Hello,

We build small unmanned aircraft and sell them from a catalogue to survey firms and inspection contractors. We would like you to design a six-rotor electric drone for camera work around bridges, masts and plant. It belongs in our 1,200 mm class, measured between opposite motor centres, and we expect to sell 100 a year.

It must lift a 1.4 kg camera and hover with it for 20 minutes. Ready to fly, with battery but no camera, it should weigh 7.6 kg. For gusts we want full thrust of at least 1.75 times the take-off weight. The cameras are up to 140 mm wide and 120 mm tall, hang from a 3/8 inch screw and draw 2 A at 12 V. The battery is the pack we already stock: 22.2 V, 22 Ah, 206 x 91 x 61 mm, 2.5 kg. One person must be able to change it by hand without touching a live contact.

Our customers travel by van. Broken down without tools, the largest piece must fit a bay 800 x 800 mm and 700 mm high. It must be impossible to put the rotors back wrongly, and a customer should be able to replace a damaged one from a spare sent by post.

Sites are dusty, up to 40 °C, and a shower may catch the aircraft on its way home. There is steel all round, so it can't rely on a compass for heading. The pilot needs lamps that tell nose from tail. It should take a level drop of 100 mm onto the ground without damage.

We aim at a works cost of 5,000 euros each and can spend 20,000 euros on tooling. We are a small metalworking and assembly shop, and have no extraction for carbon dust.

Kind regards

**Design reasoning**

**Weight, thrust and the hard landing**

The weight target gives 9.0 kg at take-off. My tally with metal parts cut from solid is heavier: 8.7 kg with battery, 0.3 kg of leads and 1.4 kg of camera make 10.4 kg, or 102 N. I size everything for that.

Each rotor then lifts 17 N in hover. I allow 34 N at full throttle. For the drop, I take 295 N on each of four feet. That stops the aircraft if the gear gives about 21 mm: ½ x 1,180 N x 21 mm equals 102 N x 121 mm.

**Six rotors round a long battery**

Equal 60° spacing would put neighbouring rotors 600 mm apart and allow larger, more efficient propellers. But an arm 30° off the nose leaves a 200 mm wide body 173 mm ahead of centre, and the nose is at 161 mm. Turning the pattern puts an arm through the nose and another through the tail, where the battery should come out.

So the arms stand at 40°, 90° and 140° from the nose on each side. Neighbours on one side are 507 mm apart, which leaves 37 mm between the tips of 470 mm propellers.

**The rotor drive**

A rotor needs 0.45 N m at 3,250 rpm in hover and 0.9 N m at 4,600 rpm at the peak. A bought 260 rpm/V outrunner gives 0.037 N m per ampere, so 0.92 N m at 25 A; it is rated for 30 A peaks. No gearing is needed. Its shaft runs in two 686 bearings, and a clip under the lower one carries the thrust.

Hover takes 6 x 0.45 N m x 340 rad/s = 920 W at the shafts, or about 1,170 W from the pack at 79% efficiency.

The motor sits on a turned aluminium pod. The speed controller hangs under the pod's roof, with a gap pad that passes its heat into the metal.

**Arms that come off and can't be mixed up**

Arms that fold down don't work: the far side of the pod is 422 mm from the root, and the arm's axis is only 336 mm above the ground. Plug-in arms also make the posted spare simple.

A spigot enters a socket and seats on a cone, a connector mates inside, and a hand-turned collar on M34 x 1.5 draws it home. One key holds the arm upright. A second, at 60°, 90°, 120° or 150°, codes it by direction of rotation and lamp colour. The two front lamps are red and the other four green. Propellers are coded too: their drive pins are 16 or 20 mm apart according to hand.

The tube is stock carbon, 25 x 23 mm. At the spigot's outer end it sees 34 N x 348 mm over 435 mm³, or 27 MPa.

**Two plates and six blocks**

Carbon sheet would save about a quarter of the plates' weight, but the shop can't cut it safely. I use 1.5 mm 6061, cut by laser, with the dowel holes in the lower plate reamed. Six milled blocks and eight posts hold the plates 71 mm apart. Each block clamps one socket. A hard landing may bring 6061 close to yield at the blocks' corners, so they are 7075.

The legs bolt under the four corner blocks, so landing loads bypass the shells. A foot brings 295 N x 371 mm = 109 N m, which the two plates take as 1.5 kN of pull and push.

The leg is a 25 mm square carbon tube; at the end of its bracket's spigot it sees 80 N m over 739 mm³, or 109 MPa. I estimate 350 MPa in the bracket, beyond 6061, so it is 7075. The feet are glass-filled nylon with three ribs, and should break near 500 N.

**A battery drawer in the tail**

A pack on top of the deck would displace the electronics and leave the 71 mm between the plates empty. So it lies between the plates on a bent aluminium tray that slides in acetal rails. A latch catches the tray and a thumb screw locks it. The live half of the connector has its contacts deep in two bores. Drawing the tray isolates the aircraft. It has no end stop, so the user must hold it as it comes out. That is a miss: a catch must stop it while the rails still carry it, until a finger frees it. I still have to work out where a finger can reach the catch, and how strong it must be to stop a 2.5 kg pack.

**Camera, heading, dust and heat**

The camera's frame hangs on four rubber mounts. Its shelf leaves 158.5 mm above the ground and 159 mm between its cheeks. A 120 mm camera so has 38.5 mm beneath it. With a frame 20 mm longer it would have 18.5 mm, and touch the ground when the gear gives 21 mm.

The cradle is bent from 2.5 mm sheet. At 1.5 mm a level drop would take it to about 340 MPa, above yield, unless the rubber mounts softened the shock. The extra millimetre adds 0.1 kg, so the longer cheek starts only 24 mm ahead of the shelf at its foot.

Heading comes from two satellite antennas 506 mm apart on side masts. The main current would disturb the compass anyway.

A 60 mm fan behind the nose grille draws air through a foam filter, along the battery and out of the tail. A film closes the belly. The pods are closed above and drain below.

**Processes at a hundred a year**

The tooling money is 200 euros per aircraft over the first hundred. I spend it on three small moulds: pod cap, lamp lens and foot, at 400 to 600 pieces a year. Caps and feet have 0.7° of draft.

The shells, grille, hatch and most mast fittings are printed in PA12, because large moulds with side actions would take the budget. The lid is ABS, vacuum-formed over a simple tool, with 3° on its walls and rounded edges so that the sheet doesn't thin there.

Sockets, spigots, collars, sleeves, pods, spinners, posts and the antennas' seats are turned; blocks, brackets and the payload beam are milled. Tray and cradle are 5052 sheet, cut and bent. Side walls and small mounting plates are routed phenolic laminate. Gaskets, liners and cushions are cut flat. Motors, propellers, tubes, connectors, antennas and flight electronics are bought. The tubes come cut and notched, so the shop cuts no carbon.

**Wiring**

The main pair carries 53 A in hover and 150 A for seconds to a distribution board on the deck, with a fuse for each arm. Two power wires and a signal lead run inside each arm. The camera has its own 12 V, 2 A regulator, and a socket in the belly. The antenna leads run down the mast struts.

**Assembly and service**

The side walls, belly film and shells go onto the lower plate first, then posts, rails, blocks and legs, then masts and sockets. The populated deck closes the frame. Payload frame, arms, battery, grille and lid follow, and the propellers come last. Two screws free the lid, and two free the grille with fan and filter.

**Check against the brief**

- Motor circle: met, 1,200 mm.
- Weight: missed. It is about 9.0 kg against 7.6, partly because pods, sleeves, blocks and brackets are cut from solid. The airframe must lose at least 0.5 kg, and I still have to work out which of these parts can be thinner, and by how much. Would you then accept 8.5 kg, as further cuts may need new tooling?
- Thrust: to be tested. If each rotor gives its 34 N, it is 204 N over 102 N, or 2.0. Hot air and a pack run low both cut that, so the test must cover them.
- Hover with camera: missed on paper, and still to be tested. Using 80% of 488 Wh at 1,170 W gives 20 minutes, with nothing to spare for the camera's own 24 W. That makes it 19.6, before 10 W for electronics, fan and lamps, and before the thinner air at 40 °C, which takes about 4% more power than at 15 °C. With 0.5 kg less, 1,170 W x 1.04 x (9.9/10.4)^1.5 + 34 W = 1,164 W gives 20.1.
- Camera: met for room (140 x 120 mm in 159 x 158.5 mm), screw (9.5 mm in a 10 mm slot) and supply (12 V, 2 A).
- Battery: met for the pack, the change by hand and the contacts; missed for the drawer's end stop. The stocked pack is wired to its tray and changed with it by hand, with no bare live contact. Each spare pack so needs a tray and hatch of its own.
- Van bay: met. With the arms off, the body is about 720 x 720 x 624 mm, against 800 x 800 x 700 mm.
- Tool-free arms, wrong fitting and spares: met by collar and keys.
- Heading, lamps, dust, shower and 40 °C: to be tested.
- Level drop: to be tested. The arm blocks' corners may come close to the 275 MPa at which 6061 yields, but 7075 holds about 500 MPa. The camera cradle sees 340 x (1.5/2.5)² = 122 MPa, and 5052 holds about 160 MPa. If the gear gives 21 mm, a 120 mm camera keeps 38.5 - 21 = 17.5 mm, into which the rubber mounts may stretch. I still have to work out that give: at 11 mm or less, the feet would see some 500 N and break. Then test the drop before making any promise.
- Cost and tooling: not costed. Printed shells, stock tubes, sheet parts and just three injection moulds should help, but I still need prices for parts, labour and moulds to set against your 5,000 and 20,000 euros.

One more trade-off: the rotors' directions mirror from side to side. If a rear rotor fails, the aircraft can't hold height and heading together; with alternating directions it could just balance on four rotors, but without full control of its heading. So the flight controller must give up heading then, and land level on four rotors, at 102 N / 4 = 25.5 N each. It isn't set up for that yet, and a tethered test must then prove it.

The model that follows doesn't yet have the drawer's catch or the saving of 0.5 kg. Each of them, like the tethered test, holds up its release.

design.py (build123d, millimetres) builds the pieces and their assembly, and ends with product, the parts list, where each made piece names the folder of its shop programs. Its other words: bodies: what moves as one, the first standing still; joins: how the copies of a body hold; joints: a tree, each at 0 in the pose drawn; after: joints that move first; holds_by: the pair that keeps a setting, or hand, or load; cables: drawn only; order: each copy with the way it comes from, and how far; show: about six seconds of the product at work; comes_out: pulls right out; limbs: a latch, tab or flap that bends as part of its piece; carries: the load of its use; yearly: how many are made in a year; spec: the ratings, loads, sizes and flows of such a product; drives: what moves each axis; tools: tool points with their payload; balances: it walks, flies, swims or balances; tolerances: datums, sizes and fits that matter, by piece. Part 1 of 4:

FILE: design.py
"""Industrial electric hexacopter, 1200 wheelbase. The nose looks toward -x."""

from functools import cache
from math import cos, radians, sin, sqrt, tan

from build123d import *


# ---- Layout
ROTOR_R, ARM_Z, SPLAY = 600, 336, 40
ARMS = [180 - SPLAY, 90, SPLAY, -SPLAY, -90, SPLAY - 180]  # rotors 1 to 6, clockwise from the nose
HANDS = [1, 1, -1, 1, -1, -1]  # 1 turns anticlockwise from above; each side mirrors the other, and the controller's mixer is set to suit
CODES, CODE_ANGLES = "ACDCDB", {"A": 60, "B": 90, "C": 120, "D": 150}  # each arm's second key, by its hand and its lamp's colour
SIDES = [a for a in ARMS if abs(a) == 90]
CORNERS = [a for a in ARMS if abs(a) != 90]
M4_CLEAR, M3_CLEAR, M25_CLEAR, BOND = 4.5, 3.4, 2.9, 0.2
DOWEL_D, DOWEL_PRESS, DOWEL_SLIP, STUD_HOLE = 3, 2.98, 3.03, 3  # ISO 2338 dowels, and self-clinching M3 studs
TAP_DRILL = {2.5: 2.05, 3: 2.5, 4: 3.3, 8: 6.8}
PILOT = 2.3  # for 2.9 thread-forming screws
DRAFT = 0.7  # on the moulded feet and caps

# ---- Centre frame
PLATE_T, LAMINATE_T, UNDER_Z, BAY_H = 1.5, 2, 296, 71
FLOOR_Z = UNDER_Z + PLATE_T
DECK_Z = FLOOR_Z + BAY_H
DECK_TOP = DECK_Z + PLATE_T
PLATE_FRONT, PLATE_REAR, PLATE_HALF, PLATE_CORNER = -137, 190, 89, 12
SIDE_WALL_T, SIDE_WALL_TABS, SIDE_WALL_TAB = 2, (-112, -52, 52, 140), 14
SHELL_SCREWS = [(x, s * 83.5) for x in (-126, -27, 27, 146) for s in (1, -1)]
SHELL_FEET, SHELL_LUG = [(x, s * 82) for x in (-126, 160) for s in (1, -1)], 13.5
FLOOR_WINDOWS, FLOOR_WINDOW_W, FLOOR_FILM = [(-68, -14), (14, 68), (102, 178)], 84, (-76, 186, 94, 0.3)  # the film: from x, to x, width, thickness
POSTS = [(x, s * y) for x, y in ((-129, 70), (-36, 76), (36, 76), (168, 72)) for s in (1, -1)]
POST_D, POST_THREAD = 5.5, 8
BLOCK_L, BLOCK_W, BLOCK_RING, BLOCK_BORE, BLOCK_THREAD = 24, 18, 33.5, 28.5, 11
BLOCK_R = {a: 74 if a in SIDES else 110 for a in ARMS}
BLOCK_LOW, BLOCK_HIGH = FLOOR_Z - ARM_Z, DECK_Z - ARM_Z
BLOCK_HOLES = [(u, v) for u in (-8, 8) for v in (-4.5, 4.5)]  # M4 from below, M3 from above
BLOCK_DOWELS, BLOCK_DOWEL_L = [(0, -5), (0, 5)], 10
DOWEL_POSITION, PLATE_DOWEL_POSITION = 0.02, 0.03  # both dowels of a block enter reamed holes in the lower plate and the leg bracket, so all three hold their places closely
BLOCK_WINDOWS = [(BLOCK_LOW + 8, -16.5, 13), (19, BLOCK_HIGH - 5.5, 15)]  # from, to, width: the lower walls pass a leg's moment up to the deck
BLOCK_FILLET, BLOCK_HAUNCH = 3.5, 30  # the lower walls sweep into the ring, where that moment would find a notch
EAR_OUT, EAR_LOW, EAR_HIGH, CLAMP_SLIT, CLAMP_SCREWS = 22, -7, 9, 1, [(18.6, u) for u in (-6, 6)]
WIRE_SLOT, WIRE_SLOT_R = (26, 13), {a: BLOCK_R[a] - 22 for a in ARMS}
COAX_HOLES, COAX_HOLE_D = [(48, 71), (48, -71)], 9
MAIN_SLOT, MAIN_SLOT_AT = (20, 36), (-118, 0)
PAYLOAD_SOCKET, PANEL_HOLE = (125, -68), 12.2
MAIN_SLOT_CORNER, TRIM_WALL, TRIM_LIP = 6, 0.8, 1.2

# ---- Arm root
COLLAR_R, COLLAR_L, COLLAR_D, COLLAR_END_D, COLLAR_LIP, COLLAR_THREAD = 192, 63, 39, 36, 3, 23
FLUTE_D, FLUTE_DEPTH, FLUTE_YS = 2.5, 0.5, (-4.5, 0, 4.5)
THREAD_D, THREAD_PITCH, THREAD_L = 34, 1.5, 18  # M34 x 1.5
MOUTH_R, SOCKET_BORE, SOCKET_TUBE, SOCKET_DEPTH, CONE = 212, 27, 25, 44, 2
SOCKET_L = {a: MOUTH_R - BLOCK_R[a] + BLOCK_L / 2 for a in ARMS}
SOCKET_SEAT, SOCKET_SHANK, SOCKET_NECK = BLOCK_BORE - 0.06, 27, 30
DOG_D, DOG_L, DOG_HOLE, SET_SCREW_L = 2.5, 2.25, 2.53, 10  # ISO 4028 M4, whose dog clocks the socket and keeps it in
KEY_L, KEY_TIP, KEY_Z = 6, 15.9, -9  # both keys are in their slots before the plug's pins touch
PLUG_SCREW_Z, RECEPTACLE_SCREW_Z, PLUG_SCREW_L, PLUG_SCREW_SUNK = -23, -37, 4, 0.2  # set screws clock and hold the connector's halves
TUBE_PIN_IN, FLANGE_L = 3, 5.5  # a pin in a notch at each end of the tube sets the motor upright while the bond cures
NOSE_L, NOSE_BORE, SEAL_Z, SEAL_ROOT, SEAL_W = 28, 23, -16, 24.6, 2  # O-ring 24 x 1.5
BRAKE_D, BRAKE_L, BRAKE_Z, BRAKE_ROOT, BRAKE_W = 31.6, 7, 36.5, 29.3, 2.6  # O-ring 29 x 2, which drags in the collar so that it stays tight
SPIGOT_L = COLLAR_R + COLLAR_L - COLLAR_LIP - MOUTH_R

# ---- Arm and pod
TUBE_D, TUBE_WALL = 25, 1
SLEEVE_R, SLEEVE_D, SLEEVE_FLARE, SLEEVE_DEPTH, SLEEVE_L = 500, 34, 37, 61, 72
SLEEVE_RELIEF, SLEEVE_LAND, WIRE_HOLE, SLEEVE_SCREW = 32.4, 6, 13, 9.7
TUBE_L = SLEEVE_R + SLEEVE_DEPTH - MOUTH_R
POD_Z, POD_D, POD_H, POD_WALL, POD_ROOF, POD_EDGE = 305, 68, 78, 0.8, 2.5, 2
POD_BORE, POD_ARM = POD_D - 2 * POD_WALL, ARM_Z - POD_Z
LAND_T, LAND_H, LAND_RAMP, LAND_CORNER = 2, 34, 3, 8.5  # the wall is thick and flat where the sleeve's screws hold it
LAND_BORE, LAND_LOW, LAND_HIGH = POD_D - 2 * LAND_T, POD_ARM - LAND_H / 2, POD_ARM + LAND_H / 2
LEDGE_D, LEDGE_H, MOTOR_PCD, SHAFT_RECESS, LEAD_X, LEAD_HOLE = 48, 3, 25, (10, 1.5), 18, 10
LEDGE_GAP_W, LEDGE_GAP_R, LEDGE_GAP_ARC = 16.2, 24.9, 72  # the ledge is milled away between its three bosses
GROMMET_BORE, BUSH_BORE, BUSH_L = 3.2, 9, 8
LEAD_WAYS = [(2.3 * cos(radians(a)), 2.3 * sin(radians(a))) for a in (120, 0, -120)]  # the grommet has a bore for each lead
WINDOW, WINDOW_Z = (14, 29), 30.5
VENT_D, VENT_Z, VENT_ANGLES = 3, 3.4, [180 + a for a in (-75, -55, -37, -19, 19, 37, 55, 75)]
CAP_SCREW_ANGLES, CAP_SCREW_HOLE, CAP_PILOT, CAP_H, CAP_FLOOR, CAP_PLAY = (55, -55, 180), 2.4, 1.8, 6.2, 1.5, 0.3
CAP_FLAT_Y = 32.2  # a flat on the rim keeps the gate's stub off the pod
BAFFLE_R, BAFFLE_T, DRAIN_D, DRAIN_R = 25.7, 1, 3, 20
LENS_LOW, LENS_HIGH, LENS_W, LENS_TOP_W, LENS_T = -5, 49, 28, 24, 3.5
LENS_PINS, LENS_PIN_D = [(-7, 12.5), (7, 12.5)], 2.5
ESC_D, ESC_T, ESC_HOLE_R, ESC_HOLE_ANGLES, ESC_LEAD_HOLE, ESC_PHASE_HOLE = 63, 1.6, 27, (60, 180, 300), 10, 2.4
ESC_Z = POD_H - POD_ROOF - LEDGE_H - ESC_T
ESC_PHASES, ESC_SUPPLY, ESC_SIGNAL, ESC_LAMP = [(-4, y) for y in (8, 0, -8)], (-20.5, 0), (-13, 21), (3, -23)
PAD, PAD_X = (24, 24, 2.5), -4  # the transistors squeeze it to 2
LAMP, LAMP_X, LAMP_Z, LAMP_GRIP = (20, 36, 1.6), 23, 12.5, 8

# ---- Motor, propeller, spinner
CAN_D, CAN_Z, CAN_H, BELL_TOP, BELL_TOP_D, BELL_VENTS = 57, 2, 24, 30, 46, 6
STATOR_D, STATOR_Z, STATOR_H, SLOTS, POLES, AIR_GAP = 50, 9.5, 10, 12, 14, 0.3
SHAFT_D, BEARING_D, BEARING_W, BEARING_Z, MOTOR_TUBE = 6, 13, 5, (0.5, 19), 18  # bearing 686
PROP_Z, HUB_D, HUB_H, STUD_D = 32, 42, 20, 8
DRIVE_PIN_X = {1: 8, -1: 10}  # a propeller seats only on a motor of its own hand
BLADE = [(15, 22, 32, 6), (32, 30, 31, 5), (55, 40, 29, 4.5), (85, 46, 23, 4), (120, 46, 17, 3.4), (155, 42, 13, 2.8), (190, 34, 11, 2.2), (218, 23, 9.5, 1.6), (235, 10, 9, 1)]  # radius, chord, angle, thickness: 9 inches of pitch
SPINNER_D, SPINNER_H, SPINNER_FLANGE, SPINNER_TIP = 29, 28, 2.5, 5
SPINNER_RECESS, SPINNER_THREAD, TOMMY_D, TOMMY_Z = (24, 6), 17, 3, 24
TOMMY_SPOT_D, TOMMY_SPOT_X = 4, 4.4  # spot faces, on which the drill starts square; one each side for balance
LOCK_RING_D, LOCK_RING_T = SPINNER_RECESS[0] + 0.2, 3

# ---- Fuselage
HALF_W, BELLY_HALF, BELLY_Z, CHINE_Z, SHELL_T = 100, 82, 287, 312, 1.6
SKIRT = (-139, 178)  # between these the shells end at the chine, above the frame's side walls
TAIL_X, TAIL_HALF, TAIL_CORNER_X = 201, 68, 185
SEAM_X = 3  # the shells meet under the saddles, so that each fits the printer
RIM_Z, RIM_TILT, RIM_W, GASKET_T, GASKET_GAP, GASKET_W = 366, 1.5, 5, 4, 2.8, 4
BOSS_D, BOSS_END_D, BOSS_BORE, BOSS_END = 46, 42, 37, COLLAR_R - 1
FACE_X, FACE_LEAN, FACE_TOP, FACE_CHINE, FACE_CHIN = -160.5, 9, (81, 49.5), (95, -26), (75, -49.5)
BEZEL_W, BEZEL_T, GRILLE_DEPTH = 6.5, 7, 11
SLATS, SLAT_TOP, SLAT_PITCH, SLAT_T, SLAT_OUT = 11, 30, 7.4, 3.2, 4
SLAT_BACK, FILTER = -4.5, (60, 5)  # the guard squeezes the filter against the slats
GRILLE_SCREWS, GRILLE_LUG = [(s * 84, SLAT_TOP - 4.5 * SLAT_PITCH) for s in (1, -1)], 2.5  # deep between two slats: the grille comes off with fan and filter
BAR, BAR_AT, BAR_SEAT = (68, 12, 9), (43, 24.5), 2
BAR_SCREWS = [(BAR_AT[0] + a, BAR_AT[1]) for a in (-4, 24)]
FAN, FAN_T, FAN_PITCH, FAN_Y, FAN_SEAT, FAN_BOSS = 60, 15, 50, -5, -9, 7  # 60 mm fan
GUARD_T, GUARD_BAR, GUARD_RINGS = 3, 1.5, (7, 14, 21)  # the guard's grid holds the filter off the fan's turning hub
FAN_FACE = FAN_SEAT - GUARD_T
LID_FRONT, LID_HALF, LID_T, LID_SHEET, LID_DRAFT = -161.5, 101.5, 1.2, 1.6, 3
LID_EDGE = 2  # the facets' edges are rounded, so that the sheet does not thin there
LID_TAIL, LID_SCREW_Y, LID_SCREW_H = TAIL_X + 3, 60, 9
LID_RAIL, LID_RAIL_AT = (332, 4, 2), (18, LID_HALF - LID_T - 2.1)
DOOR_HALF, DOOR_POST, HATCH_T, KNOB_AT, BUTTON_Z = 53, 4, 3, (60, 332), 342
KNOB_BOSS, KNOB_POCKET, KNOB_THREAD, KNOB_WAIST, KNOB_RING = 12, (6.6, 8.5), 6, 3, 1.5  # a ring behind its thread keeps the screw in the hatch
LATCH_Z, LATCH_H, LATCH_T, LATCH_ROOT, LATCH_TAB, LATCH_GAP, LATCH_CATCH, LATCH_SWING = 332, 14, 2.5, -32, 14, 7.5, 2, 7
LOOP, LOOP_BAR, LOOP_Z = (70, 20), (6, 9), 308  # room for the fingers, and the bar's section

# ---- Masts
SADDLE_HALF, SADDLE_T, SADDLE_LOW, SADDLE_BAR = 44, 5, 308, (102.5, 129, 360, 374)
GUSSET_X, GUSSET_LOW, GUSSET_OUT = 31.3, 330, 121  # 1.5 of wall round the coax's way
SADDLE_SCREWS = [(s * x, z) for x, z in ((35, 319), (28, 352)) for s in (1, -1)]
MAST_Y, HEAD_Z, HEAD_D, HEAD_H = 253, 541, 43, 12
STRUT_D, STRUT_FOOT, STRUT_HEAD, STRUT_IN = 8, (33, 126, 378), (7.5, 233, HEAD_Z), (15, 6)
SEAT_D, SEAT_H, SEAT_FLOOR, ANTENNA_D, ANTENNA_H = 45, 24.5, 3, 32, 68
SMA_HOLE, ANTENNA_SCREWS, COAX_WAY = 13, [(-11, 0), (11, 0)], 6  # the coax goes down the strut with its MMCX plug, 4 across, first

# ---- Legs: u runs outward from the corner block
LEG_SPLAY, LEG_SLOPE, LEG, LEG_WALL, LEG_L, LEG_START = 46.5, 42, 25, 1, 288, (79.5, 273)
LEG_PLUG, LEG_PLUG_L, BRACKET_PAD = LEG - 2 * LEG_WALL - BOND, 26, 11.5
BRACKET_BORE, FOOT_W = (19, 44), 26
FOOT_WALL, FOOT_CORE_WAY, PLUG_WALL = 2.5, 270 - LEG_SLOPE, 1.8  # the foot is cored from below and through its plug
FOOT_CORE = [(297, 60.5), (310, 49.5), (309.5, 42), (317.5, 32.5), (326, 38), (364.5, 8.5), (377, 9.5), (382, 12.5), (384, 8)]
FOOT_ROUND, FOOT_CORE_CORNER, FOOT_CORE_RUN = 1, 2, 150  # no sharp corner inside the foot, where a landing would start a crack
FOOT_RIB, FOOT_RIBS = 3, (-6, 0, 6)  # three ribs carry a hard landing through the neck
FOOT_RIB_LINE = [(296.5, 61), (300.5, 43), (308.3, 29.5), (321, 23.5), (350, 22), (326, 62)]
FOOT_LINE = [(325, 69), (326, 55), (313, 52), (312, 43), (318, 36), (326, 41), (365, 11), (376, 12), (383, 16), (387, 8), (382, 0), (360, 0), (321, 23), (308, 29), (300, 43), (296, 61)]

# ---- Battery
BATTERY, BATTERY_X = (206, 91, 61), 21
TRAY_T, TRAY_Z, TRAY_HALF, TRAY_REAR, LINER_T, CUSHION_T = 1.2, FLOOR_Z + 2.3, 52, 194, 1, 4
TRAY_FRONT = BATTERY_X - BATTERY[0] / 2 - CUSHION_T - TRAY_T
TRAY_FLANGE, TRAY_FLANGE_HALF, TRAY_HOLES, TRAY_HOLE_Z, TRAY_CORNER = 24, 30, (-17, 17), 16, 4
TRAY_WINDOW, TRAY_WINDOWS = (44, 72), [(x, 0) for x in range(-51, 160, 52)]
STRAP_X, STRAP_W, STRAP_T, STRAP_LAP = (-48, 84), 20, 1.5, 45  # 4 mm stay free between the straps and the deck, whose underside is flush
GUIDE_ENDS, GUIDE_FACE, GUIDE_ROOT, GUIDE_BACK, GUIDE_EAR = (-84, PLATE_REAR), TRAY_HALF - 3, TRAY_HALF + 0.3, TRAY_HALF + 3, 7
GUIDE_LIP, GUIDE_GROOVE, GUIDE_FLARE = TRAY_Z - FLOOR_Z, 1.7, (14, 1.7)
GUIDE_H = 2 * GUIDE_LIP + GUIDE_GROOVE
GUIDES = [(x, s * (TRAY_HALF + 4)) for s in (1, -1) for x in (-66, 20, 112, 170)]
MAIN_W, MAIN_TOP, MAIN_POLE, MAIN_BASE, MAIN_NOSE, MAIN_BODY, MAIN_PIN = 44, 328, 9, 12, (12, 32, 15), 15.5, (7, 9)

# ---- Deck electronics
PDB, PDB_GAP, PDB_HOLES = (128, 60, 2), 4, [(x, y) for x in (-24, 24) for y in (-24, 24)]
PDB_Z = DECK_TOP + PDB_GAP
PDB_PLUGS = dict(zip(ARMS, [(-52, -39), (5, -8), (39, 52), (52, 39), (-5, 8), (-39, -52)]))  # x of each arm's power and signal socket
PDB_CONTROL, PDB_BACKUP, PDB_FAN, PDB_NOSE = (36, 3), (36, -12), (-40, 19.5), 4
PDB_TERMINALS, TERMINAL_H, TERMINAL_PITCH, TERMINAL_HOLE = [(-53, 8.5), (-53, -8.5)], 10, 2.54, 1.5  # plus and minus, on press-fit pins
FC_DAMPER, FC_PLATE, FC = (8, 12), (60, 60, 1.5), (38, 56, 14)
FC_PLATE_Z = PDB_Z + PDB[2] + FC_DAMPER[1]
RTK, RTK_AT = (44, 60, 15), (112, 0)
RADIO, RADIO_AT = (30, 56, 14), (168, 0)
RECEIVER, RECEIVER_AT = (24, 22, 9), (-110, -42)
MODULE_EAR = (10, 6, 2.5)  # width, from the case to the hole, thickness
CONTROL_AERIAL, DATA_AERIAL, AERIAL_T = ((10, 40), (-48, 337)), ((30, 40), (167, 337)), 0.5  # size, and x and z on the shells' wall, clear of the plates

# ---- Payload frame
DAMPER, DAMPERS = (15, 25), [(x, y) for x in (-50, 50) for y in (-62, 62)]
HANGER, HANGER_REAR, HANGER_TOP = (-68, 100), (60, 72), UNDER_Z - DAMPER[1]
YOKE_HALF, YOKE_TOP, YOKE_JOINT, UPRIGHT, UPRIGHT_WALL, UPRIGHT_END = 137, 297, 267, 18, 1, 43.5
UPRIGHT_Y, YOKE_PLUG, YOKE_PLUG_L = YOKE_HALF - UPRIGHT / 2, UPRIGHT - 2 * UPRIGHT_WALL - BOND, 16
BEAM_H, BEAM_SCREWS, YOKE_BORE, END_PLUG_L, END_SCREWS = 11, (-86, -28, 28, 86), (13, 19), 10, (-4.2, 4.2)
CRADLE_T, CRADLE_HALF, SHELF_Z, CRADLE_REAR, SHELF_FRONT, LIP_HALF, CRADLE_CORNER = 2.5, 82, 161, 34, -66, 15, 4  # a camera 120 tall stays off the ground in a hard landing
CHEEK_FRONT, CHEEK_RAKE = {-1: -90, 1: -28}, 9
SHELF_HOLES, SHELF_HOLE_D = [(x, y) for x in (-54, 22) for y in (-68, 68)], 6
CAMERA_SLOT, CAMERA_X = (50, 10), -16  # for a 3/8 inch camera screw

MIN_Z = (Align.CENTER, Align.CENTER, Align.MIN)
MAX_Z = (Align.CENTER, Align.CENTER, Align.MAX)
X, Y, Z = Vector(1, 0, 0), Vector(0, 1, 0), Vector(0, 0, 1)


# ---- Places
def heading(angle):
    return Vector(cos(radians(angle)), sin(radians(angle)), 0)


def facing(point, way):
    """A place whose z looks along the way."""
    return Plane(origin=point, z_dir=way).location


def on_arm(angle, r):
    """On an arm's axis: z outward, x up."""
    return Plane(origin=heading(angle) * r + Z * ARM_Z, x_dir=Z, z_dir=heading(angle)).location


def at_block(angle, z):
    return Rot(0, 0, angle) * Pos(BLOCK_R[angle], 0, z)


def at_pod(angle, z=0):
    """On a rotor's axis, from the pod's rim: x outward."""
    return Rot(0, 0, angle) * Pos(ROTOR_R, 0, POD_Z + z)


def leg_twist(angle):
    """How far a leg's plane is turned from its arm's."""
    return (LEG_SPLAY - SPLAY) * (1 if sin(radians(2 * angle)) > 0 else -1)


def at_leg(angle):
    """The leg's plane: x outward from the block, y up from the floor."""
    return at_block(angle, 0) * Rot(0, 0, leg_twist(angle)) * Rot(90, 0, 0)


def on_leg(s, t):
    """A point of the leg's plane, s down the tube and t above its axis."""
    c, n = cos(radians(LEG_SLOPE)), sin(radians(LEG_SLOPE))
    return (LEG_START[0] + s * c + t * n, LEG_START[1] - s * n + t * c)


def strut_line(side):
    """The lower end and the direction of a strut of the mast at +y."""
    foot, head = (Vector(side * p[0], p[1], p[2]) for p in (STRUT_FOOT, STRUT_HEAD))
    way = (head - foot).normalized()
    return foot - way * STRUT_IN[0], way


def under(points, z):
    return [Pos(*p, z) * FLIP for p in points]


def over(points, z):
    return [Pos(*p, z) for p in points]


def block_holes(angle, holes=BLOCK_HOLES):
    return [tuple((at_block(angle, 0) * Pos(u, v)).position)[:2] for u, v in holes]


def block_place(angle):
    """A block is turned so that its clamp looks away from the battery."""
    return on_arm(angle, BLOCK_R[angle]) * Rot(0, 0, -90) * Rot(0, 180 * (leg_twist(angle) < 0), 0)


def radial(angle, r, z):
    """On an arm's piece, so far round from the top: z looks away from the axis."""
    return Rot(0, 0, angle) * facing((r, 0, z), X)


def module_holes(size, at):
    return [(at[0], at[1] + s * (size[1] / 2 - 5)) for s in (1, -1)]


def ear_holes(size, at):
    return [(at[0], at[1] + s * (size[1] / 2 + MODULE_EAR[1])) for s in (1, -1)]


FLIP = Rot(180, 0, 0)
STRUT_L = round((Vector(STRUT_HEAD) - Vector(STRUT_FOOT)).length + sum(STRUT_IN))
RIM = Plane(origin=(0, 0, RIM_Z), x_dir=(cos(radians(RIM_TILT)), 0, sin(radians(RIM_TILT))), z_dir=(-sin(radians(RIM_TILT)), 0, cos(radians(RIM_TILT))))
FACE = Plane(origin=(FACE_X, 0, ARM_Z), x_dir=-Y, z_dir=(-cos(radians(FACE_LEAN)), 0, -sin(radians(FACE_LEAN))))
LID_BACK = Plane(origin=(LID_TAIL, 0, 0), x_dir=Y, z_dir=(cos(radians(LID_DRAFT)), 0, sin(radians(LID_DRAFT))))
LID_SCREWS = [LID_BACK.location * Pos(s * LID_SCREW_Y, LID_SCREW_H) for s in (1, -1)]
BUTTON = facing(((TAIL_X + TAIL_CORNER_X) / 2, (TAIL_HALF + HALF_W) / 2, BUTTON_Z), (HALF_W - TAIL_HALF, TAIL_X - TAIL_CORNER_X, 0))
FAN_HOLES = [(a * FAN_PITCH / 2, FAN_Y + b * FAN_PITCH / 2) for a in (1, -1) for b in (1, -1)]
MOTOR_HOLES = [tuple(heading(45 + 90 * k) * (MOTOR_PCD / 2))[:2] for k in range(4)]
ESC_HOLES = [tuple(heading(a) * ESC_HOLE_R)[:2] for a in ESC_HOLE_ANGLES]
MAIN_FACE = TRAY_FRONT - MAIN_BASE - MAIN_NOSE[0] - 0.3
MAIN_PLUG_X = MAIN_FACE - MAIN_BODY / 2
MAIN_PLUG_HOLES = [(MAIN_PLUG_X, y) for y in TRAY_HOLES]
MODULE_STUDS = ear_holes(RTK, RTK_AT) + ear_holes(RADIO, RADIO_AT)


# ---- Sketches and features that several pieces share
def half_section(points):
    """For a revolve about z, from (diameter, z) corners."""
    with BuildSketch(Plane.XZ) as section:
        Polygon(*[(d / 2, z) for d, z in points], align=None)
    return section.sketch


def outline(points, radius=0, plane=Plane.XY):
    """A polygon with rounded corners; a corner's third number is its own radius."""
    with BuildSketch() as shape:
        Polygon(*[p[:2] for p in points], align=None)
        for p in points:
            if r := (p[2] if len(p) > 2 else radius):
                fillet(shape.vertices().sort_by_distance((*p[:2], 0))[0], r)
    face = shape.face()
    return plane * (face if face.normal_at().Z > 0 else -face)


def mirrored(half):
    """A whole outline from its half at +x."""
    return half + [(-p[0], *p[1:]) for p in half[::-1]]


def tapped(places, d, depth, drilled=0):
    """Threads that run down from the places, and the tap drill's run beyond them."""
    with Locations(*places):
        Cylinder(d / 2, depth, align=MAX_Z, mode=Mode.SUBTRACT)
        if drilled:
            Cylinder(TAP_DRILL[d] / 2, drilled, align=MAX_Z, mode=Mode.SUBTRACT)


def bored(places, d, depth):
    with Locations(*places):
        Cylinder(d / 2, depth, align=MAX_Z, mode=Mode.SUBTRACT)


def grooved(root, z, width):
    """An O-ring's groove round the z axis."""
    revolve(half_section([(root + deep, z + side * width / 2) for deep, side in ((0, -1), (8, -1), (8, 1), (0, 1))]), Axis.Z, mode=Mode.SUBTRACT)


def facet(a, b, c):
    """The plane through three corners, looking away from the middle of the body."""
    a, b, c = Vector(a), Vector(b), Vector(c)
    normal = (b - a).cross(c - a)
    return Plane(origin=a, z_dir=normal if normal.dot(a) > 0 else -normal)


def both_sides(*corners):
    return [facet(*[(x, s * y, z) for x, y, z in corners]) for s in (1, -1)]


def faceted(facets, inset, low, high):
    """What lies behind all the facets, between two heights."""
    with BuildPart() as solid:
        with Locations((20, 0, low)):
            Box(420, 240, high - low, align=MIN_Z)
        for plane in facets:
            split(bisect_by=plane.offset(-inset), keep=Keep.BOTTOM)
    return solid.part


# ---- Centre frame
def plate_outline(tabs=()):
    """The frame plates' edge, with notches at the given x."""
    edge, deep, half = PLATE_HALF, PLATE_HALF - SIDE_WALL_T, SIDE_WALL_TAB / 2 + 2
    notches = [p for x in tabs for p in ((edge, x - half, 0), (deep, x - half, 1.6), (deep, x + half, 1.6), (edge, x + half, 0))]
    side = [(edge - PLATE_CORNER / 2, PLATE_FRONT), (edge, PLATE_FRONT + PLATE_CORNER / 2), *notches, (edge, SKIRT[1] - 3), (edge - 2 * PLATE_CORNER, PLATE_REAR)]
    return outline([(p[1], p[0], *p[2:]) for p in mirrored(side)], 4)


PLATE_DOWELS = [h for a in ARMS for h in block_holes(a, BLOCK_DOWELS)]


def make_lower_plate():
    with BuildPart() as plate:
        extrude(plate_outline(SIDE_WALL_TABS), PLATE_T)
        bored(over(POSTS + GUIDES + DAMPERS + MAIN_PLUG_HOLES + SHELL_FEET, PLATE_T), M3_CLEAR, PLATE_T)
        bored(over([h for a in ARMS for h in block_holes(a)], PLATE_T), M4_CLEAR, PLATE_T)
        bored(over(PLATE_DOWELS, PLATE_T), DOWEL_SLIP, PLATE_T)
        bored([Pos(*PAYLOAD_SOCKET, PLATE_T)], PANEL_HOLE, PLATE_T)
        with BuildSketch():  # lightening, between the bands that tie opposite blocks
            for front, rear in FLOOR_WINDOWS:
                with Locations(((front + rear) / 2, 0)):
                    RectangleRounded(rear - front, FLOOR_WINDOW_W, 10)
        extrude(amount=PLATE_T, mode=Mode.SUBTRACT)
    return plate.part


def make_floor_film():
    front, rear, width, thickness = FLOOR_FILM
    with BuildPart() as film:  # shuts the belly against spray and grit, and gives the straps a smooth floor
        with BuildSketch():
            with Locations(((front + rear) / 2, 0)):
                RectangleRounded(rear - front, width, 6)
        extrude(amount=thickness)
    return film.part


def make_deck():
    with BuildPart() as deck:
        extrude(plate_outline(), PLATE_T)
        bored(over(POSTS + SHELL_SCREWS + module_holes(RECEIVER, RECEIVER_AT) + [h for a in ARMS for h in block_holes(a)], PLATE_T), M3_CLEAR, PLATE_T)
        bored(over(PDB_HOLES + MODULE_STUDS, PLATE_T), STUD_HOLE, PLATE_T)  # flush studs: no head hangs over the battery
        with BuildSketch():  # ways for the harness and the cooling air
            with Locations(*[Rot(0, 0, a) * Pos(WIRE_SLOT_R[a], 0) for a in ARMS]):
                SlotOverall(*WIRE_SLOT, rotation=90)
            with Locations(MAIN_SLOT_AT):
                RectangleRounded(*MAIN_SLOT, MAIN_SLOT_CORNER)
            with Locations(*COAX_HOLES):
                Circle(COAX_HOLE_D / 2)
            RectangleRounded(34, 68, 8)
            with GridLocations(104, 0, 2, 1):
                RectangleRounded(42, 72, 8)
            with Locations((134, 59), (134, -59)):
                RectangleRounded(52, 32, 8)
            with Locations((-114, 42)):
                RectangleRounded(26, 30, 8)
            with Locations((143, 0)):
                RectangleRounded(76, 56, 8)
        extrude(amount=PLATE_T, mode=Mode.SUBTRACT)
    return deck.part


def make_side_wall():
    """Closes the frame's side below the shells: x along the aircraft, y up from the floor."""
    front, rear, half = PLATE_FRONT + PLATE_CORNER / 2 + 2, SKIRT[1] - 5, SIDE_WALL_TAB / 2
    tabs = [p for x in SIDE_WALL_TABS for p in ((x - half, FLOOR_Z, 1.2), (x - half, UNDER_Z), (x + half, UNDER_Z), (x + half, FLOOR_Z, 1.2))]
    with BuildPart() as wall:
        extrude(outline([(front, FLOOR_Z), *tabs, (rear, FLOOR_Z), (rear, CHINE_Z - 0.3), (front, CHINE_Z - 0.3)]), SIDE_WALL_T)
    return wall.part


def make_post():
    with BuildPart() as post:
        Cylinder(POST_D / 2, BAY_H, align=MIN_Z)
        tapped([Pos(0, 0, BAY_H), FLIP], 3, POST_THREAD + 1, POST_THREAD + 3)
    return post.part


BLOCK_FEET = [facing((v, BLOCK_LOW, u), -Y) for u, v in BLOCK_HOLES]
BLOCK_HEADS = [facing((v, BLOCK_HIGH, u), Y) for u, v in BLOCK_HOLES]
BLOCK_PINS = [facing((v, BLOCK_LOW, u), -Y) for u, v in BLOCK_DOWELS]
BLOCK_CLAMPS = [facing((v, EAR_HIGH, u), Y) for v, u in CLAMP_SCREWS]


def block_profile():
    with BuildSketch() as profile:
        Circle(BLOCK_RING / 2)
        with Locations((0, (BLOCK_LOW + BLOCK_HIGH) / 2)):
            Rectangle(BLOCK_W, BAY_H)
        add(outline([(0, EAR_LOW), (EAR_OUT, EAR_LOW, 1), (EAR_OUT, EAR_HIGH, 0.5), (0, EAR_HIGH)]))
        corners = [v for v in profile.vertices().sort_by(Axis.Y) if abs(Vector(v).length - BLOCK_RING / 2) < 0.01 and abs(v.Y) > 1]
        fillet(corners[2:], BLOCK_FILLET)
        fillet([profile.vertices().sort_by_distance(v)[0] for v in corners[:2]], BLOCK_HAUNCH)
    return profile.sketch


def make_arm_block():
    """A slit clamp for the socket. Lies as it is milled: the bore along z, y up."""
    with BuildPart() as block:
        with BuildSketch():
            add(block_profile())
            Circle(BLOCK_BORE / 2, mode=Mode.SUBTRACT)
            for low, high, width in BLOCK_WINDOWS:
                with Locations((0, (low + high) / 2)):
                    RectangleRounded(width, high - low, 3, mode=Mode.SUBTRACT)
        extrude(amount=BLOCK_L / 2, both=True)
        chamfer([e for e in block.edges().filter_by(GeomType.CIRCLE) if abs(e.radius - BLOCK_BORE / 2) < 0.01], 0.5)
        tapped(BLOCK_FEET, 4, BLOCK_THREAD, BLOCK_THREAD + 2)
        tapped(BLOCK_HEADS, 3, BLOCK_THREAD - 1)
        bored(BLOCK_PINS, DOWEL_PRESS, BLOCK_THREAD + 1)
        tapped([facing((0, BLOCK_HIGH, 0), Y)], 4, BLOCK_HIGH)
        tapped(BLOCK_CLAMPS, 3, EAR_HIGH - EAR_LOW + 2)
        bored(BLOCK_CLAMPS, M3_CLEAR, EAR_HIGH)
        Box(2 * EAR_OUT, CLAMP_SLIT, BLOCK_L, align=(Align.MIN, Align.CENTER, Align.CENTER), mode=Mode.SUBTRACT)
    return block.part


# ---- Arm root
def socket_outside(length):
    """From the inner end to the mouth: seat, shoulder, shank, neck, thread."""
    seat, shoulder = SOCKET_SEAT, BLOCK_L - length
    return [(seat - 0.8, -length), (seat, 0.4 - length), (seat, shoulder), (SOCKET_NECK + 1, shoulder), (SOCKET_NECK + 1, shoulder + 1.5), (SOCKET_SHANK, shoulder + 5.5), (SOCKET_SHANK, -SOCKET_DEPTH - 5),
            (SOCKET_NECK, -SOCKET_DEPTH - 2), (SOCKET_NECK, -THREAD_L - 3), (THREAD_D, -THREAD_L), (THREAD_D, -1), (THREAD_D - 2, 0)]


SOCKET_INSIDE = [(SOCKET_BORE + 2 * CONE, 0), (SOCKET_BORE, -CONE), (SOCKET_BORE, -SOCKET_DEPTH), (SOCKET_TUBE, -SOCKET_DEPTH)]
KEY_SLOT = DOWEL_D + 0.1
RECEPTACLE_SCREW = radial(180, SOCKET_NECK / 2, RECEPTACLE_SCREW_Z)


def make_socket(length, code):
    with BuildPart() as socket:
        revolve(half_section(socket_outside(length) + SOCKET_INSIDE + [(SOCKET_TUBE, -length)]), Axis.Z)
        for angle in (0, CODE_ANGLES[code]):
            with BuildSketch(Plane.YZ.rotated((0, 0, angle))):  # slots for the arm's two keys
                SlotCenterToCenter(2 * (1 - KEY_Z), KEY_SLOT, rotation=90)
            extrude(amount=THREAD_D, mode=Mode.SUBTRACT)
        bored([radial(0, BLOCK_BORE / 2, BLOCK_L / 2 - length)], DOG_HOLE, 5)
        tapped([RECEPTACLE_SCREW], 3, 5)
    return socket.part


def make_corner_socket(code):
    return make_socket(SOCKET_L[SPLAY], code)


def make_side_socket(code):
    return make_socket(SOCKET_L[90], code)


NOSE_D, FLANGE_D, SPIGOT_D = SOCKET_BORE - 0.08, SOCKET_BORE + 2 * CONE, TUBE_D + 2.4
SPIGOT_NOSE = [(NOSE_D - 1, -NOSE_L), (NOSE_D, 1 - NOSE_L), (NOSE_D, -CONE - 0.02), (FLANGE_D, 0), (FLANGE_D, FLANGE_L)]
SPIGOT_BACK = [(SPIGOT_D, FLANGE_L + 2), (SPIGOT_D, SPIGOT_L - BRAKE_L - 2.5), (BRAKE_D, SPIGOT_L - BRAKE_L), (BRAKE_D, SPIGOT_L - 0.3), (BRAKE_D - 0.6, SPIGOT_L)]
SPIGOT_INSIDE = [(TUBE_D + BOND + 0.6, SPIGOT_L), (TUBE_D + BOND, SPIGOT_L - 0.3), (TUBE_D + BOND, 0), (NOSE_BORE, 0)]
SPIGOT_PIN, PLUG_SCREW = radial(180, FLANGE_D / 2, TUBE_PIN_IN), radial(180, NOSE_D / 2, PLUG_SCREW_Z)


def make_spigot(code):
    with BuildPart() as spigot:
        revolve(half_section(SPIGOT_NOSE + SPIGOT_BACK + SPIGOT_INSIDE + [(NOSE_BORE, -NOSE_L)]), Axis.Z)
        grooved(SEAL_ROOT, SEAL_Z, SEAL_W)
        grooved(BRAKE_ROOT, BRAKE_Z, BRAKE_W)
        bored([radial(a, FLANGE_D / 2, KEY_Z) for a in (0, CODE_ANGLES[code])] + [SPIGOT_PIN], DOWEL_PRESS, 8)
        tapped([PLUG_SCREW], 3, 5)
    return spigot.part


COLLAR_CORE, COLLAR_RELIEF = THREAD_D - THREAD_PITCH, (THREAD_D + 0.3, 22)
COLLAR_OUTSIDE = [(COLLAR_D - 1, 0), (COLLAR_D, 0.5), (COLLAR_D, 8), (COLLAR_END_D, COLLAR_L - 1.5), (COLLAR_END_D - 3, COLLAR_L)]
COLLAR_HOLE, COLLAR_RAMP = TUBE_D + 0.6, 3


def flute_line(y):
    """Start and end of a grip flute's ball centre, on top of the collar."""
    return [Vector(sqrt((d / 2 + FLUTE_D / 2 - FLUTE_DEPTH) ** 2 - y**2), y, z) for d, z in COLLAR_OUTSIDE[2:4]]


def make_collar():
    lip, relief_end = COLLAR_L - COLLAR_LIP, COLLAR_THREAD + COLLAR_RELIEF[1]
    inside = [(COLLAR_HOLE, COLLAR_L), (COLLAR_HOLE, lip), (COLLAR_CORE, lip), (COLLAR_CORE, relief_end + COLLAR_RAMP), (COLLAR_RELIEF[0], relief_end), (COLLAR_RELIEF[0], COLLAR_THREAD), (THREAD_D, COLLAR_THREAD), (THREAD_D, 0.3), (THREAD_D + 0.6, 0)]
    with BuildPart() as collar:
        revolve(half_section(COLLAR_OUTSIDE + inside), Axis.Z)
        for y in FLUTE_YS:
            start, end = flute_line(y)
            way = (end - start).normalized()
            bored([facing(end + way * 4, way)], FLUTE_D, COLLAR_L + 8)
    return collar.part


# ---- Pod
SLEEVE_COPE = ROTOR_R - POD_D / 2 - SLEEVE_R
SLEEVE_OUTSIDE = [(SLEEVE_D - 2, 0), (SLEEVE_D, 1), (SLEEVE_D, SLEEVE_COPE - 5), (SLEEVE_FLARE, SLEEVE_COPE - 1), (SLEEVE_FLARE, SLEEVE_L)]
SLEEVE_INSIDE = [(WIRE_HOLE, SLEEVE_DEPTH), (TUBE_D + BOND, SLEEVE_DEPTH), (TUBE_D + BOND, 0.5), (TUBE_D + BOND + 1, 0)]
SLEEVE_PIN = radial(180, SLEEVE_D / 2, SLEEVE_DEPTH - TUBE_PIN_IN)


def make_sleeve():
    with BuildPart() as sleeve:
        revolve(half_section(SLEEVE_OUTSIDE + [(WIRE_HOLE, SLEEVE_L)] + SLEEVE_INSIDE), Axis.Z)
        bored([Pos(0, 0, SLEEVE_DEPTH - SLEEVE_LAND)], SLEEVE_RELIEF, SLEEVE_DEPTH - 2 * SLEEVE_LAND)  # relief between the bonded lands
        with Locations((0, 0, ROTOR_R - SLEEVE_R)):  # coped to the pod, which clocks it
            Cylinder(POD_D / 2, 2 * SLEEVE_FLARE, rotation=(0, 90, 0), mode=Mode.SUBTRACT)
        tapped([Pos(s * SLEEVE_SCREW, 0, SLEEVE_L) for s in (1, -1)], 3, SLEEVE_L - SLEEVE_DEPTH)
        bored([SLEEVE_PIN], DOWEL_PRESS, 8)
    return sleeve.part


POD_OUTSIDE = [(POD_D - 0.6, 0), (POD_D, 0.3), (POD_D, POD_H - POD_EDGE), (POD_D - 2 * POD_EDGE, POD_H)]
POD_INSIDE = [(LEDGE_D, POD_H - POD_ROOF), (LEDGE_D, ESC_Z + ESC_T), (POD_BORE, ESC_Z + ESC_T), (POD_BORE, 1), (POD_BORE + 0.6, 0)]
LAND_BAND = [(POD_BORE, LAND_LOW - LAND_RAMP), (LAND_BORE, LAND_LOW), (LAND_BORE, LAND_HIGH), (POD_BORE, LAND_HIGH + LAND_RAMP)]
SINK_D = 6.8


def on_pod_wall(angle, z, y=0):
    return Rot(0, 0, angle) * facing((POD_D / 2, y, z), X)


def ledge_gaps():
    """The middle lines of the gaps between the controller's bosses."""
    return [CenterArc((0, 0), LEDGE_GAP_R, a + 60 - LEDGE_GAP_ARC / 2, LEDGE_GAP_ARC).edge() for a in ESC_HOLE_ANGLES]


def land_outline():
    """The pod's bore at the arm's height."""
    with BuildSketch() as bore:
        Circle(POD_BORE / 2)
        split(bisect_by=Plane.YZ.offset(-LAND_BORE / 2))
        fillet(bore.vertices().group_by(Axis.X)[0], LAND_CORNER)
    return bore.sketch


def sleeve_land():
    """A band is turned in the pod's bore, and milled away but for this land."""
    bore = land_outline()
    width = 2 * abs(bore.vertices().group_by(Axis.X)[1][0].Y)
    with BuildPart() as land:
        revolve(half_section(LAND_BAND + [(POD_D - POD_WALL, LAND_HIGH + LAND_RAMP), (POD_D - POD_WALL, LAND_LOW - LAND_RAMP)]), Axis.Z)
        with BuildSketch():
            Rectangle(POD_D / 2, width, align=(Align.MAX, Align.CENTER))
            add(bore, mode=Mode.SUBTRACT)
        extrude(amount=POD_H, mode=Mode.INTERSECT)
    return land.part


def make_pod():
    gaps, land = ledge_gaps(), sleeve_land()
    with BuildPart() as pod:
        revolve(half_section(POD_OUTSIDE + [(0, POD_H), (0, POD_H - POD_ROOF)] + POD_INSIDE), Axis.Z)
        add(land)
        bored([Pos(0, 0, POD_H)], *SHAFT_RECESS)  # blind, so that rain in the motor stays out of the pod
        with Locations(*[Pos(*p, POD_H - POD_ROOF) * FLIP for p in MOTOR_HOLES]):  # motor seat: four M3 on a 25 circle
            CounterSinkHole(M3_CLEAR / 2, SINK_D / 2, POD_ROOF, 90)
        bored([Pos(LEAD_X, 0, POD_H)], LEAD_HOLE, POD_ROOF)
        with BuildSketch(Plane.XY.offset(POD_H - POD_ROOF)):
            for gap in gaps:
                SlotArc(gap, LEDGE_GAP_W)
        extrude(amount=-LEDGE_H, mode=Mode.SUBTRACT)
        tapped(over(ESC_HOLES, POD_H), 2.5, POD_ROOF + LEDGE_H)  # tapped from above, under the bell, and sealed by the screws' threadlocker
        bored([on_pod_wall(180, POD_ARM)], WIRE_HOLE, 5)
        bored([on_pod_wall(180, POD_ARM + s * SLEEVE_SCREW) for s in (1, -1)], M3_CLEAR, 5)
        bored([on_pod_wall(a, VENT_Z) for a in VENT_ANGLES], VENT_D, 5)
        bored([on_pod_wall(a, VENT_Z) for a in CAP_SCREW_ANGLES], CAP_SCREW_HOLE, 5)
        bored([on_pod_wall(0, z, y) for y, z in LENS_PINS], LENS_PIN_D + 0.2, 5)
        with BuildSketch(Plane.YZ):  # the lamp's window also lets the key reach the sleeve's screws
            with Locations((0, WINDOW_Z)):
                RectangleRounded(*WINDOW, 4)
        extrude(amount=POD_D, mode=Mode.SUBTRACT)
    return pod.part


CAP_D, CAP_PILOT_L = POD_BORE - CAP_PLAY, 13


def cap_moulding():
    """The cap as it leaves the mould. Its floor lies below the pod's vents, which air and drain the pod; a baffle stands behind them."""
    slope, rise = 2 * tan(radians(DRAFT)), CAP_H - CAP_FLOOR
    with BuildPart() as cap:
        revolve(half_section([(0, 0), (CAP_D - slope * CAP_FLOOR, 0), (CAP_D, CAP_FLOOR), (0, CAP_FLOOR)]), Axis.Z)
        split(bisect_by=Plane(origin=(0, CAP_FLAT_Y, CAP_FLOOR), z_dir=Y.rotate(Axis.X, -DRAFT)), keep=Keep.BOTTOM)
        revolve(half_section([(2 * BAFFLE_R + s * (BAFFLE_T - slope * h), CAP_FLOOR + h) for s, h in ((-1, 0), (1, 0), (1, rise - 1), (-1, rise - 1))]), Axis.Z)
        with BuildSketch(Plane.XY.offset(CAP_FLOOR)):  # screw bosses
            with Locations(*[Rot(0, 0, a) * Pos(CAP_D / 2 - 4.7, 0) for a in CAP_SCREW_ANGLES]):
                Rectangle(9, 4.6)
        extrude(amount=rise, taper=DRAFT)
        with BuildSketch(Plane.XY.offset(CAP_FLOOR)):  # the lamp board's two slotted posts
            with Locations(*[(LAMP_X + LAMP[2] / 2, s * (LAMP[0] / 2 - 0.2)) for s in (1, -1)]):
                Rectangle(5.2, 3.8)
        extrude(amount=LAMP_Z + LAMP_GRIP - CAP_FLOOR, taper=DRAFT)
        with BuildSketch(Plane.XY.offset(LAMP_Z)):
            with Locations((LAMP_X + LAMP[2] / 2, 0)):
                Rectangle(LAMP[2] + 0.1, LAMP[0] + 0.1)
        extrude(amount=LAMP_Z, taper=-DRAFT, mode=Mode.SUBTRACT)
        with PolarLocations(DRAIN_R, 3):  # drains inside the baffle
            Cylinder(DRAIN_D / 2, CAP_FLOOR, align=MIN_Z, mode=Mode.SUBTRACT)
    return cap.part


def make_pod_cap():
    with BuildPart() as cap:
        add(cap_moulding())
        bored([on_pod_wall(a, VENT_Z) for a in CAP_SCREW_ANGLES], CAP_PILOT, CAP_PILOT_L)
    return cap.part


def lens_outline(inset, x):
    half = [(LENS_W / 2 - inset, LENS_LOW + inset), (LENS_TOP_W / 2 - inset, LENS_HIGH - inset, 5 - inset)]
    return outline(mirrored(half), 4 - inset, Plane.YZ.offset(x))


def make_lens():
    with BuildPart() as lens:
        loft([lens_outline(0, POD_D / 2 - 4), lens_outline(1.2, POD_D / 2 + LENS_T + 1)], ruled=True)
        with Locations((0, 0, LENS_LOW - 1)):
            Cylinder(POD_D / 2 + LENS_T, POD_H, rotation=(0, 0, 180), align=MIN_Z, mode=Mode.INTERSECT)
            Cylinder(POD_D / 2, POD_H, rotation=(0, 0, 180), align=MIN_Z, mode=Mode.SUBTRACT)
        with Locations(*[on_pod_wall(0, z, y) for y, z in LENS_PINS]):  # locating pins
            Cylinder(LENS_PIN_D / 2, 1.9, align=MAX_Z)
    return lens.part


def make_gap_pad():
    with BuildPart() as pad:
        with BuildSketch():
            RectangleRounded(*PAD[:2], 3)
        extrude(amount=PAD[2])
    return pad.part


OGIVE = [(SPINNER_D, SPINNER_FLANGE), (SPINNER_D - 6, SPINNER_H * 0.57), (SPINNER_TIP, SPINNER_H)]

def make_spinner():
    with BuildPart() as spinner:
        with BuildSketch(Plane.XZ):
            with BuildLine():
                Polyline((SPINNER_TIP / 2, SPINNER_H), (0, SPINNER_H), (0, 0), (HUB_D / 2, 0), (HUB_D / 2, SPINNER_FLANGE - 1), (HUB_D / 2 - 1, SPINNER_FLANGE), (SPINNER_D / 2, SPINNER_FLANGE))
                ThreePointArc(*[(d / 2, z) for d, z in OGIVE])
            make_face()
        revolve(axis=Axis.Z)
        bored([FLIP], *SPINNER_RECESS)  # seat of the locking ring
        chamfer(spinner.faces().sort_by(Axis.Z)[0].inner_wires()[0].edges(), 0.5)
        tapped([FLIP], STUD_D, SPINNER_THREAD, SPINNER_THREAD + 3)
        bored([facing((s * HUB_D / 2, 0, TOMMY_Z), X * s) for s in (1, -1)], TOMMY_SPOT_D, HUB_D / 2 - TOMMY_SPOT_X)
        bored([facing((HUB_D / 2, 0, TOMMY_Z), X)], TOMMY_D, HUB_D)
    return spinner.part


# ---- Fuselage
def hull(inset, low=BELLY_Z, high=RIM_Z + 20):
    """The fuselage's outside, or a body that lies so far inside it."""
    z = ARM_Z
    facets = both_sides((0, HALF_W, 0), (1, HALF_W, 0), (0, HALF_W, 1)) + both_sides((0, HALF_W, CHINE_Z - z), (1, HALF_W, CHINE_Z - z), (0, BELLY_HALF, BELLY_Z - z))
    facets += both_sides((TAIL_CORNER_X, HALF_W, 0), (TAIL_X, TAIL_HALF, 0), (TAIL_X, TAIL_HALF, 1)) + [Plane.YZ.offset(TAIL_X)]
    return faceted([Plane(origin=p.origin + Z * z, z_dir=p.z_dir) for p in facets], inset, low, high)


def face_outline(inset, depth, sill=None, chin=FACE_CHIN, chine=FACE_CHINE):
    """The nose's eight-sided outline, so far inside, and so far out of its face."""
    half = [(chin[0] - 0.45 * inset, chin[1] + (inset if sill is None else sill)), (chine[0] - inset, chine[1] + 0.35 * inset), (HALF_W - inset, FACE_TOP[1] - 20 - 0.4 * inset), (FACE_TOP[0] - 0.4 * inset, FACE_TOP[1] - inset)]
    return outline(mirrored(half), 4, Plane.XY.offset(depth))


@cache
def shell_wall():
    """Both shells' common wall, with arm bosses, flanges, deck lugs and saddle pads."""
    top, length, middle = RIM.offset(-GASKET_GAP), SKIRT[1] - SKIRT[0], sum(SKIRT) / 2
    with BuildPart() as flange:
        add(hull(HALF_W - LID_HALF))
        add(hull(RIM_W, BELLY_Z - 1), mode=Mode.SUBTRACT)
        split(bisect_by=top.offset(-SHELL_T), keep=Keep.TOP)
        split(bisect_by=top, keep=Keep.BOTTOM)
        split(bisect_by=FACE.offset(-BEZEL_T), keep=Keep.BOTTOM)
    with BuildPart() as lugs:
        with Locations(*[(x, y, DECK_Z) for x, y in SHELL_SCREWS]):
            Box(8, 9, SHELL_LUG, align=MAX_Z)
        with Locations(*[(x, HALF_W if y > 0 else -HALF_W, DECK_Z - SHELL_LUG) for x, y in SHELL_SCREWS]):
            Box(8, 2 * (HALF_W - PLATE_HALF + 2), 4, align=MIN_Z)
        with Locations(*over(SHELL_FEET, FLOOR_Z)):  # these hold each shell on the lower plate until the deck comes
            Box(8, 9, CHINE_Z + 4 - FLOOR_Z, align=MIN_Z)
        with Locations(*[(x, HALF_W if y > 0 else -HALF_W, CHINE_Z) for x, y in SHELL_FEET]):
            Box(8, 2 * (HALF_W - PLATE_HALF + 4), 4, align=MIN_Z)
        with Locations(*[facing((x, s * HALF_W, z), Y * s) for x, z in SADDLE_SCREWS for s in (1, -1)]):
            Cylinder(4.5, 7, align=MAX_Z)
        with Locations(*[(middle, s * HALF_W, CHINE_Z) for s in (1, -1)]):
            Box(length, 2 * (HALF_W - PLATE_HALF + SIDE_WALL_T), SHELL_T, align=MIN_Z)
        with Locations((PLATE_REAR + 0.5, 0, UNDER_Z)):
            Box(20, 2 * HALF_W, SHELL_T, align=(Align.MIN, Align.CENTER, Align.MAX))
        add(hull(0), mode=Mode.INTERSECT)
    with BuildPart() as wall:
        add(hull(0))
        split(bisect_by=FACE.offset(-BEZEL_T), keep=Keep.BOTTOM)
        with Locations(*[on_arm(a, BOSS_END) * Rot(0, 0, 180) for a in CORNERS]):
            Cone(BOSS_D / 2, BOSS_END_D / 2, 90, align=MAX_Z)
        add(hull(SHELL_T, BELLY_Z - 1), mode=Mode.SUBTRACT)
        split(bisect_by=top, keep=Keep.BOTTOM)
        with Locations((middle, 0, CHINE_Z)):
            Box(length, 3 * HALF_W, 40, align=MAX_Z, mode=Mode.SUBTRACT)
        add([flange.part, lugs.part])
        bored([on_arm(a, COLLAR_R) for a in ARMS], BOSS_BORE, 110)
        bored(over(SHELL_SCREWS, DECK_Z) + under(SHELL_FEET, FLOOR_Z), 4, 7)
        bored([facing((x, s * HALF_W, z), Y * s) for x, z in SADDLE_SCREWS for s in (1, -1)], 4, 7)
    return wall.part


def make_front_shell():
    with BuildPart() as bezel:
        root = face_outline(-0.05, -BEZEL_T, 0, (BELLY_HALF + 1, FACE_CHIN[1] - 1.3), (HALF_W + 0.5, FACE_CHINE[1]))
        loft([FACE * s for s in (face_outline(1.2, 0), face_outline(0, -1.2), root)], ruled=True)
        with Locations(RIM.location * Pos(LID_FRONT - 0.5, 0, -GASKET_GAP)):  # room for the lid's front edge
            Box(30, 3 * HALF_W, 40, align=(Align.MIN, Align.CENTER, Align.MIN), mode=Mode.SUBTRACT)
        extrude(FACE * face_outline(BEZEL_W - 2, -2, 0.3), -GRILLE_DEPTH)
        extrude(FACE * face_outline(BEZEL_W + 3, 0, 5), -GRILLE_DEPTH - 3, mode=Mode.SUBTRACT)
        with Locations(*[FACE.location * Pos(a + (2 if a > 0 else -2), b, -GRILLE_DEPTH) for a, b in GRILLE_SCREWS]):
            Box(12, 11, 6, align=MAX_Z)
        with Locations(RIM.location * Pos(LID_FRONT + 11, 0, 15.5)):  # ledge for the lid's tongue
            Box(9, 50, 3)
    with BuildPart() as shell:
        add(shell_wall())
        split(bisect_by=Plane.YZ.offset(SEAM_X - 0.1), keep=Keep.BOTTOM)
        add(bezel.part)
        extrude(FACE * face_outline(BEZEL_W, 0, 2), -GRILLE_DEPTH, mode=Mode.SUBTRACT)
        bored([FACE.location * Pos(*p, -GRILLE_DEPTH) for p in GRILLE_SCREWS], 4, 6)
    return shell.part


def make_rear_shell():
    with BuildPart() as shell:
        add(shell_wall())
        split(bisect_by=Plane.YZ.offset(SEAM_X + 0.1), keep=Keep.TOP)
        split(bisect_by=Plane.XY.offset(UNDER_Z - SHELL_T), keep=Keep.TOP)
        with Locations(*[RIM.location * p * Pos(0, 5, -LID_T) for p in LID_SCREWS]):  # lugs for the lid, rooted in the flange
            Box(12, 5 + LID_SCREW_H + GASKET_GAP + SHELL_T, 7, align=(Align.CENTER, Align.MAX, Align.MAX))
        with Locations(facing((TAIL_X, *KNOB_AT), X)):
            Cylinder(5, 9, align=MAX_Z)
        with Locations((TAIL_X, 0, DECK_Z - 3)):  # the door's lintel, under the lid
            Box(RIM_W + 2, 2 * LID_SCREW_Y, 9, align=(Align.MAX, Align.CENTER, Align.MIN))
        with Locations((TAIL_X, -DOOR_HALF, LATCH_Z)):  # the latch's keeper
            Box(DOOR_POST, 14, LATCH_H + 10, align=(Align.MAX, Align.CENTER, Align.CENTER))
        with Locations((TAIL_X, 0, FLOOR_Z)):  # the battery's door
            Box(24, 2 * DOOR_HALF, BAY_H, align=MIN_Z, mode=Mode.SUBTRACT)
            Box(12, 2 * DOOR_HALF + 5, BAY_H + 1.5, align=(Align.MIN, Align.CENTER, Align.MIN), mode=Mode.SUBTRACT)  # the lip gives way to the hatch
        with Locations(*[(TAIL_X, s * DOOR_HALF, UNDER_Z - SHELL_T) for s in (1, -1)]):  # sills, which lead the tray's edges into the guides
            Box(TAIL_X - PLATE_REAR - 0.5, 2 * (DOOR_HALF - GUIDE_FACE), TRAY_Z - 0.8 - UNDER_Z + SHELL_T, align=(Align.MAX, Align.CENTER, Align.MIN))
        bored([RIM.location * p for p in LID_SCREWS], 4, 10)
        bored([facing((TAIL_X, *KNOB_AT), X)], 5, 9)
        bored([BUTTON], PANEL_HOLE, 4)
        for side in (1, -1):
            start, way = strut_line(1)
            bored([facing((start.X, side * start.Y, start.Z), (way.X, side * way.Y, way.Z))], 7, 48)
    return shell.part


def lid_facets():
    lean = tan(radians(LID_DRAFT))
    rear = TAIL_CORNER_X + 5
    base = both_sides((0, LID_HALF, 0), (1, LID_HALF, 0), (0, LID_HALF - lean, 1)) + both_sides((LID_FRONT, LID_HALF, 3.5), (rear, LID_HALF, 11), (LID_FRONT, FACE_TOP[0], 23.5))
    base += both_sides((rear, LID_HALF, 0), (LID_TAIL, TAIL_HALF + 3, 0), (LID_TAIL - lean, TAIL_HALF + 3, 1)) + [LID_BACK, facet((LID_FRONT, 0, 23.5), (LID_TAIL, 0, 33.5), (LID_TAIL, 1, 33.5))]
    nose, tail = (-85, 40), (178, 49.5)  # the hump's roof: x and height
    hump = [facet((nose[0], 0, nose[1]), (tail[0], 0, tail[1]), (tail[0], 1, tail[1])), facet((nose[0], 0, nose[1]), (nose[0], 1, nose[1]), (nose[0] - 21, 0, 25))]
    hump += both_sides((nose[0], 40, nose[1]), (160, 65, 49), (nose[0], 54, 25.5)) + both_sides((nose[0], 34, nose[1]), (nose[0] + 7, 41, nose[1]), (nose[0] - 21, 42, 25))
    hump += both_sides((160, 65, 49), (tail[0], 42, tail[1]), (tail[0] + 12, 48, 33)) + [facet((tail[0], 0, tail[1]), (tail[0], 1, tail[1]), (tail[0] + 12, 0, 33))]
    return base, hump


@cache
def lid_form():
    """The lid's two inner bodies, which are also its forming tool."""
    bodies = [faceted(facets, LID_T, low, 80).solid() for facets, low in zip(lid_facets(), (-3, 21))]
    return [body.fillet(LID_EDGE, body.edges() - body.faces().sort_by(Axis.Z)[0].edges()) for body in bodies]


def make_lid():
    with BuildPart() as lid:
        add([body.solid().offset_3d([], LID_T) for body in lid_form()])
        add(lid_form(), mode=Mode.SUBTRACT)
        split(bisect_by=Plane.XY, keep=Keep.TOP)
        split(bisect_by=Plane.YZ.offset(LID_FRONT), keep=Keep.TOP)
        bored([p * Pos(0, 0, 1) for p in LID_SCREWS], M3_CLEAR, 5)
    return lid.part


def make_lid_tongue():
    x = LID_FRONT
    with BuildPart() as tongue:
        extrude(outline([(x + 11, 12), (x + 12, 11), (x + 21, 11), (x + 21, 19), (x + 36, 19), (x + 36, 30), (x + 17, 30), (x + 17, 13.8), (x + 12.5, 13.8)], 0, Plane.XZ), 20, both=True)
        add(lid_form()[0], mode=Mode.INTERSECT)
    return tongue.part


def make_lid_rail():
    with BuildPart() as rail:  # widens the lid's edge into a land for the gasket
        Box(*LID_RAIL, align=MIN_Z)
    return rail.part


def make_lid_gasket():
    def band(inset):
        return [(LID_FRONT + 13, LID_HALF - inset), (TAIL_CORNER_X + 1 - 0.6 * inset, LID_HALF - inset), (TAIL_X + 0.5 - inset, TAIL_HALF + 2 - 0.4 * inset)]

    with BuildPart() as gasket:  # one for each side, against drips: the fuselage breathes through its grille
        extrude(outline(band(0) + band(GASKET_W)[::-1]), GASKET_T)
    return gasket.part
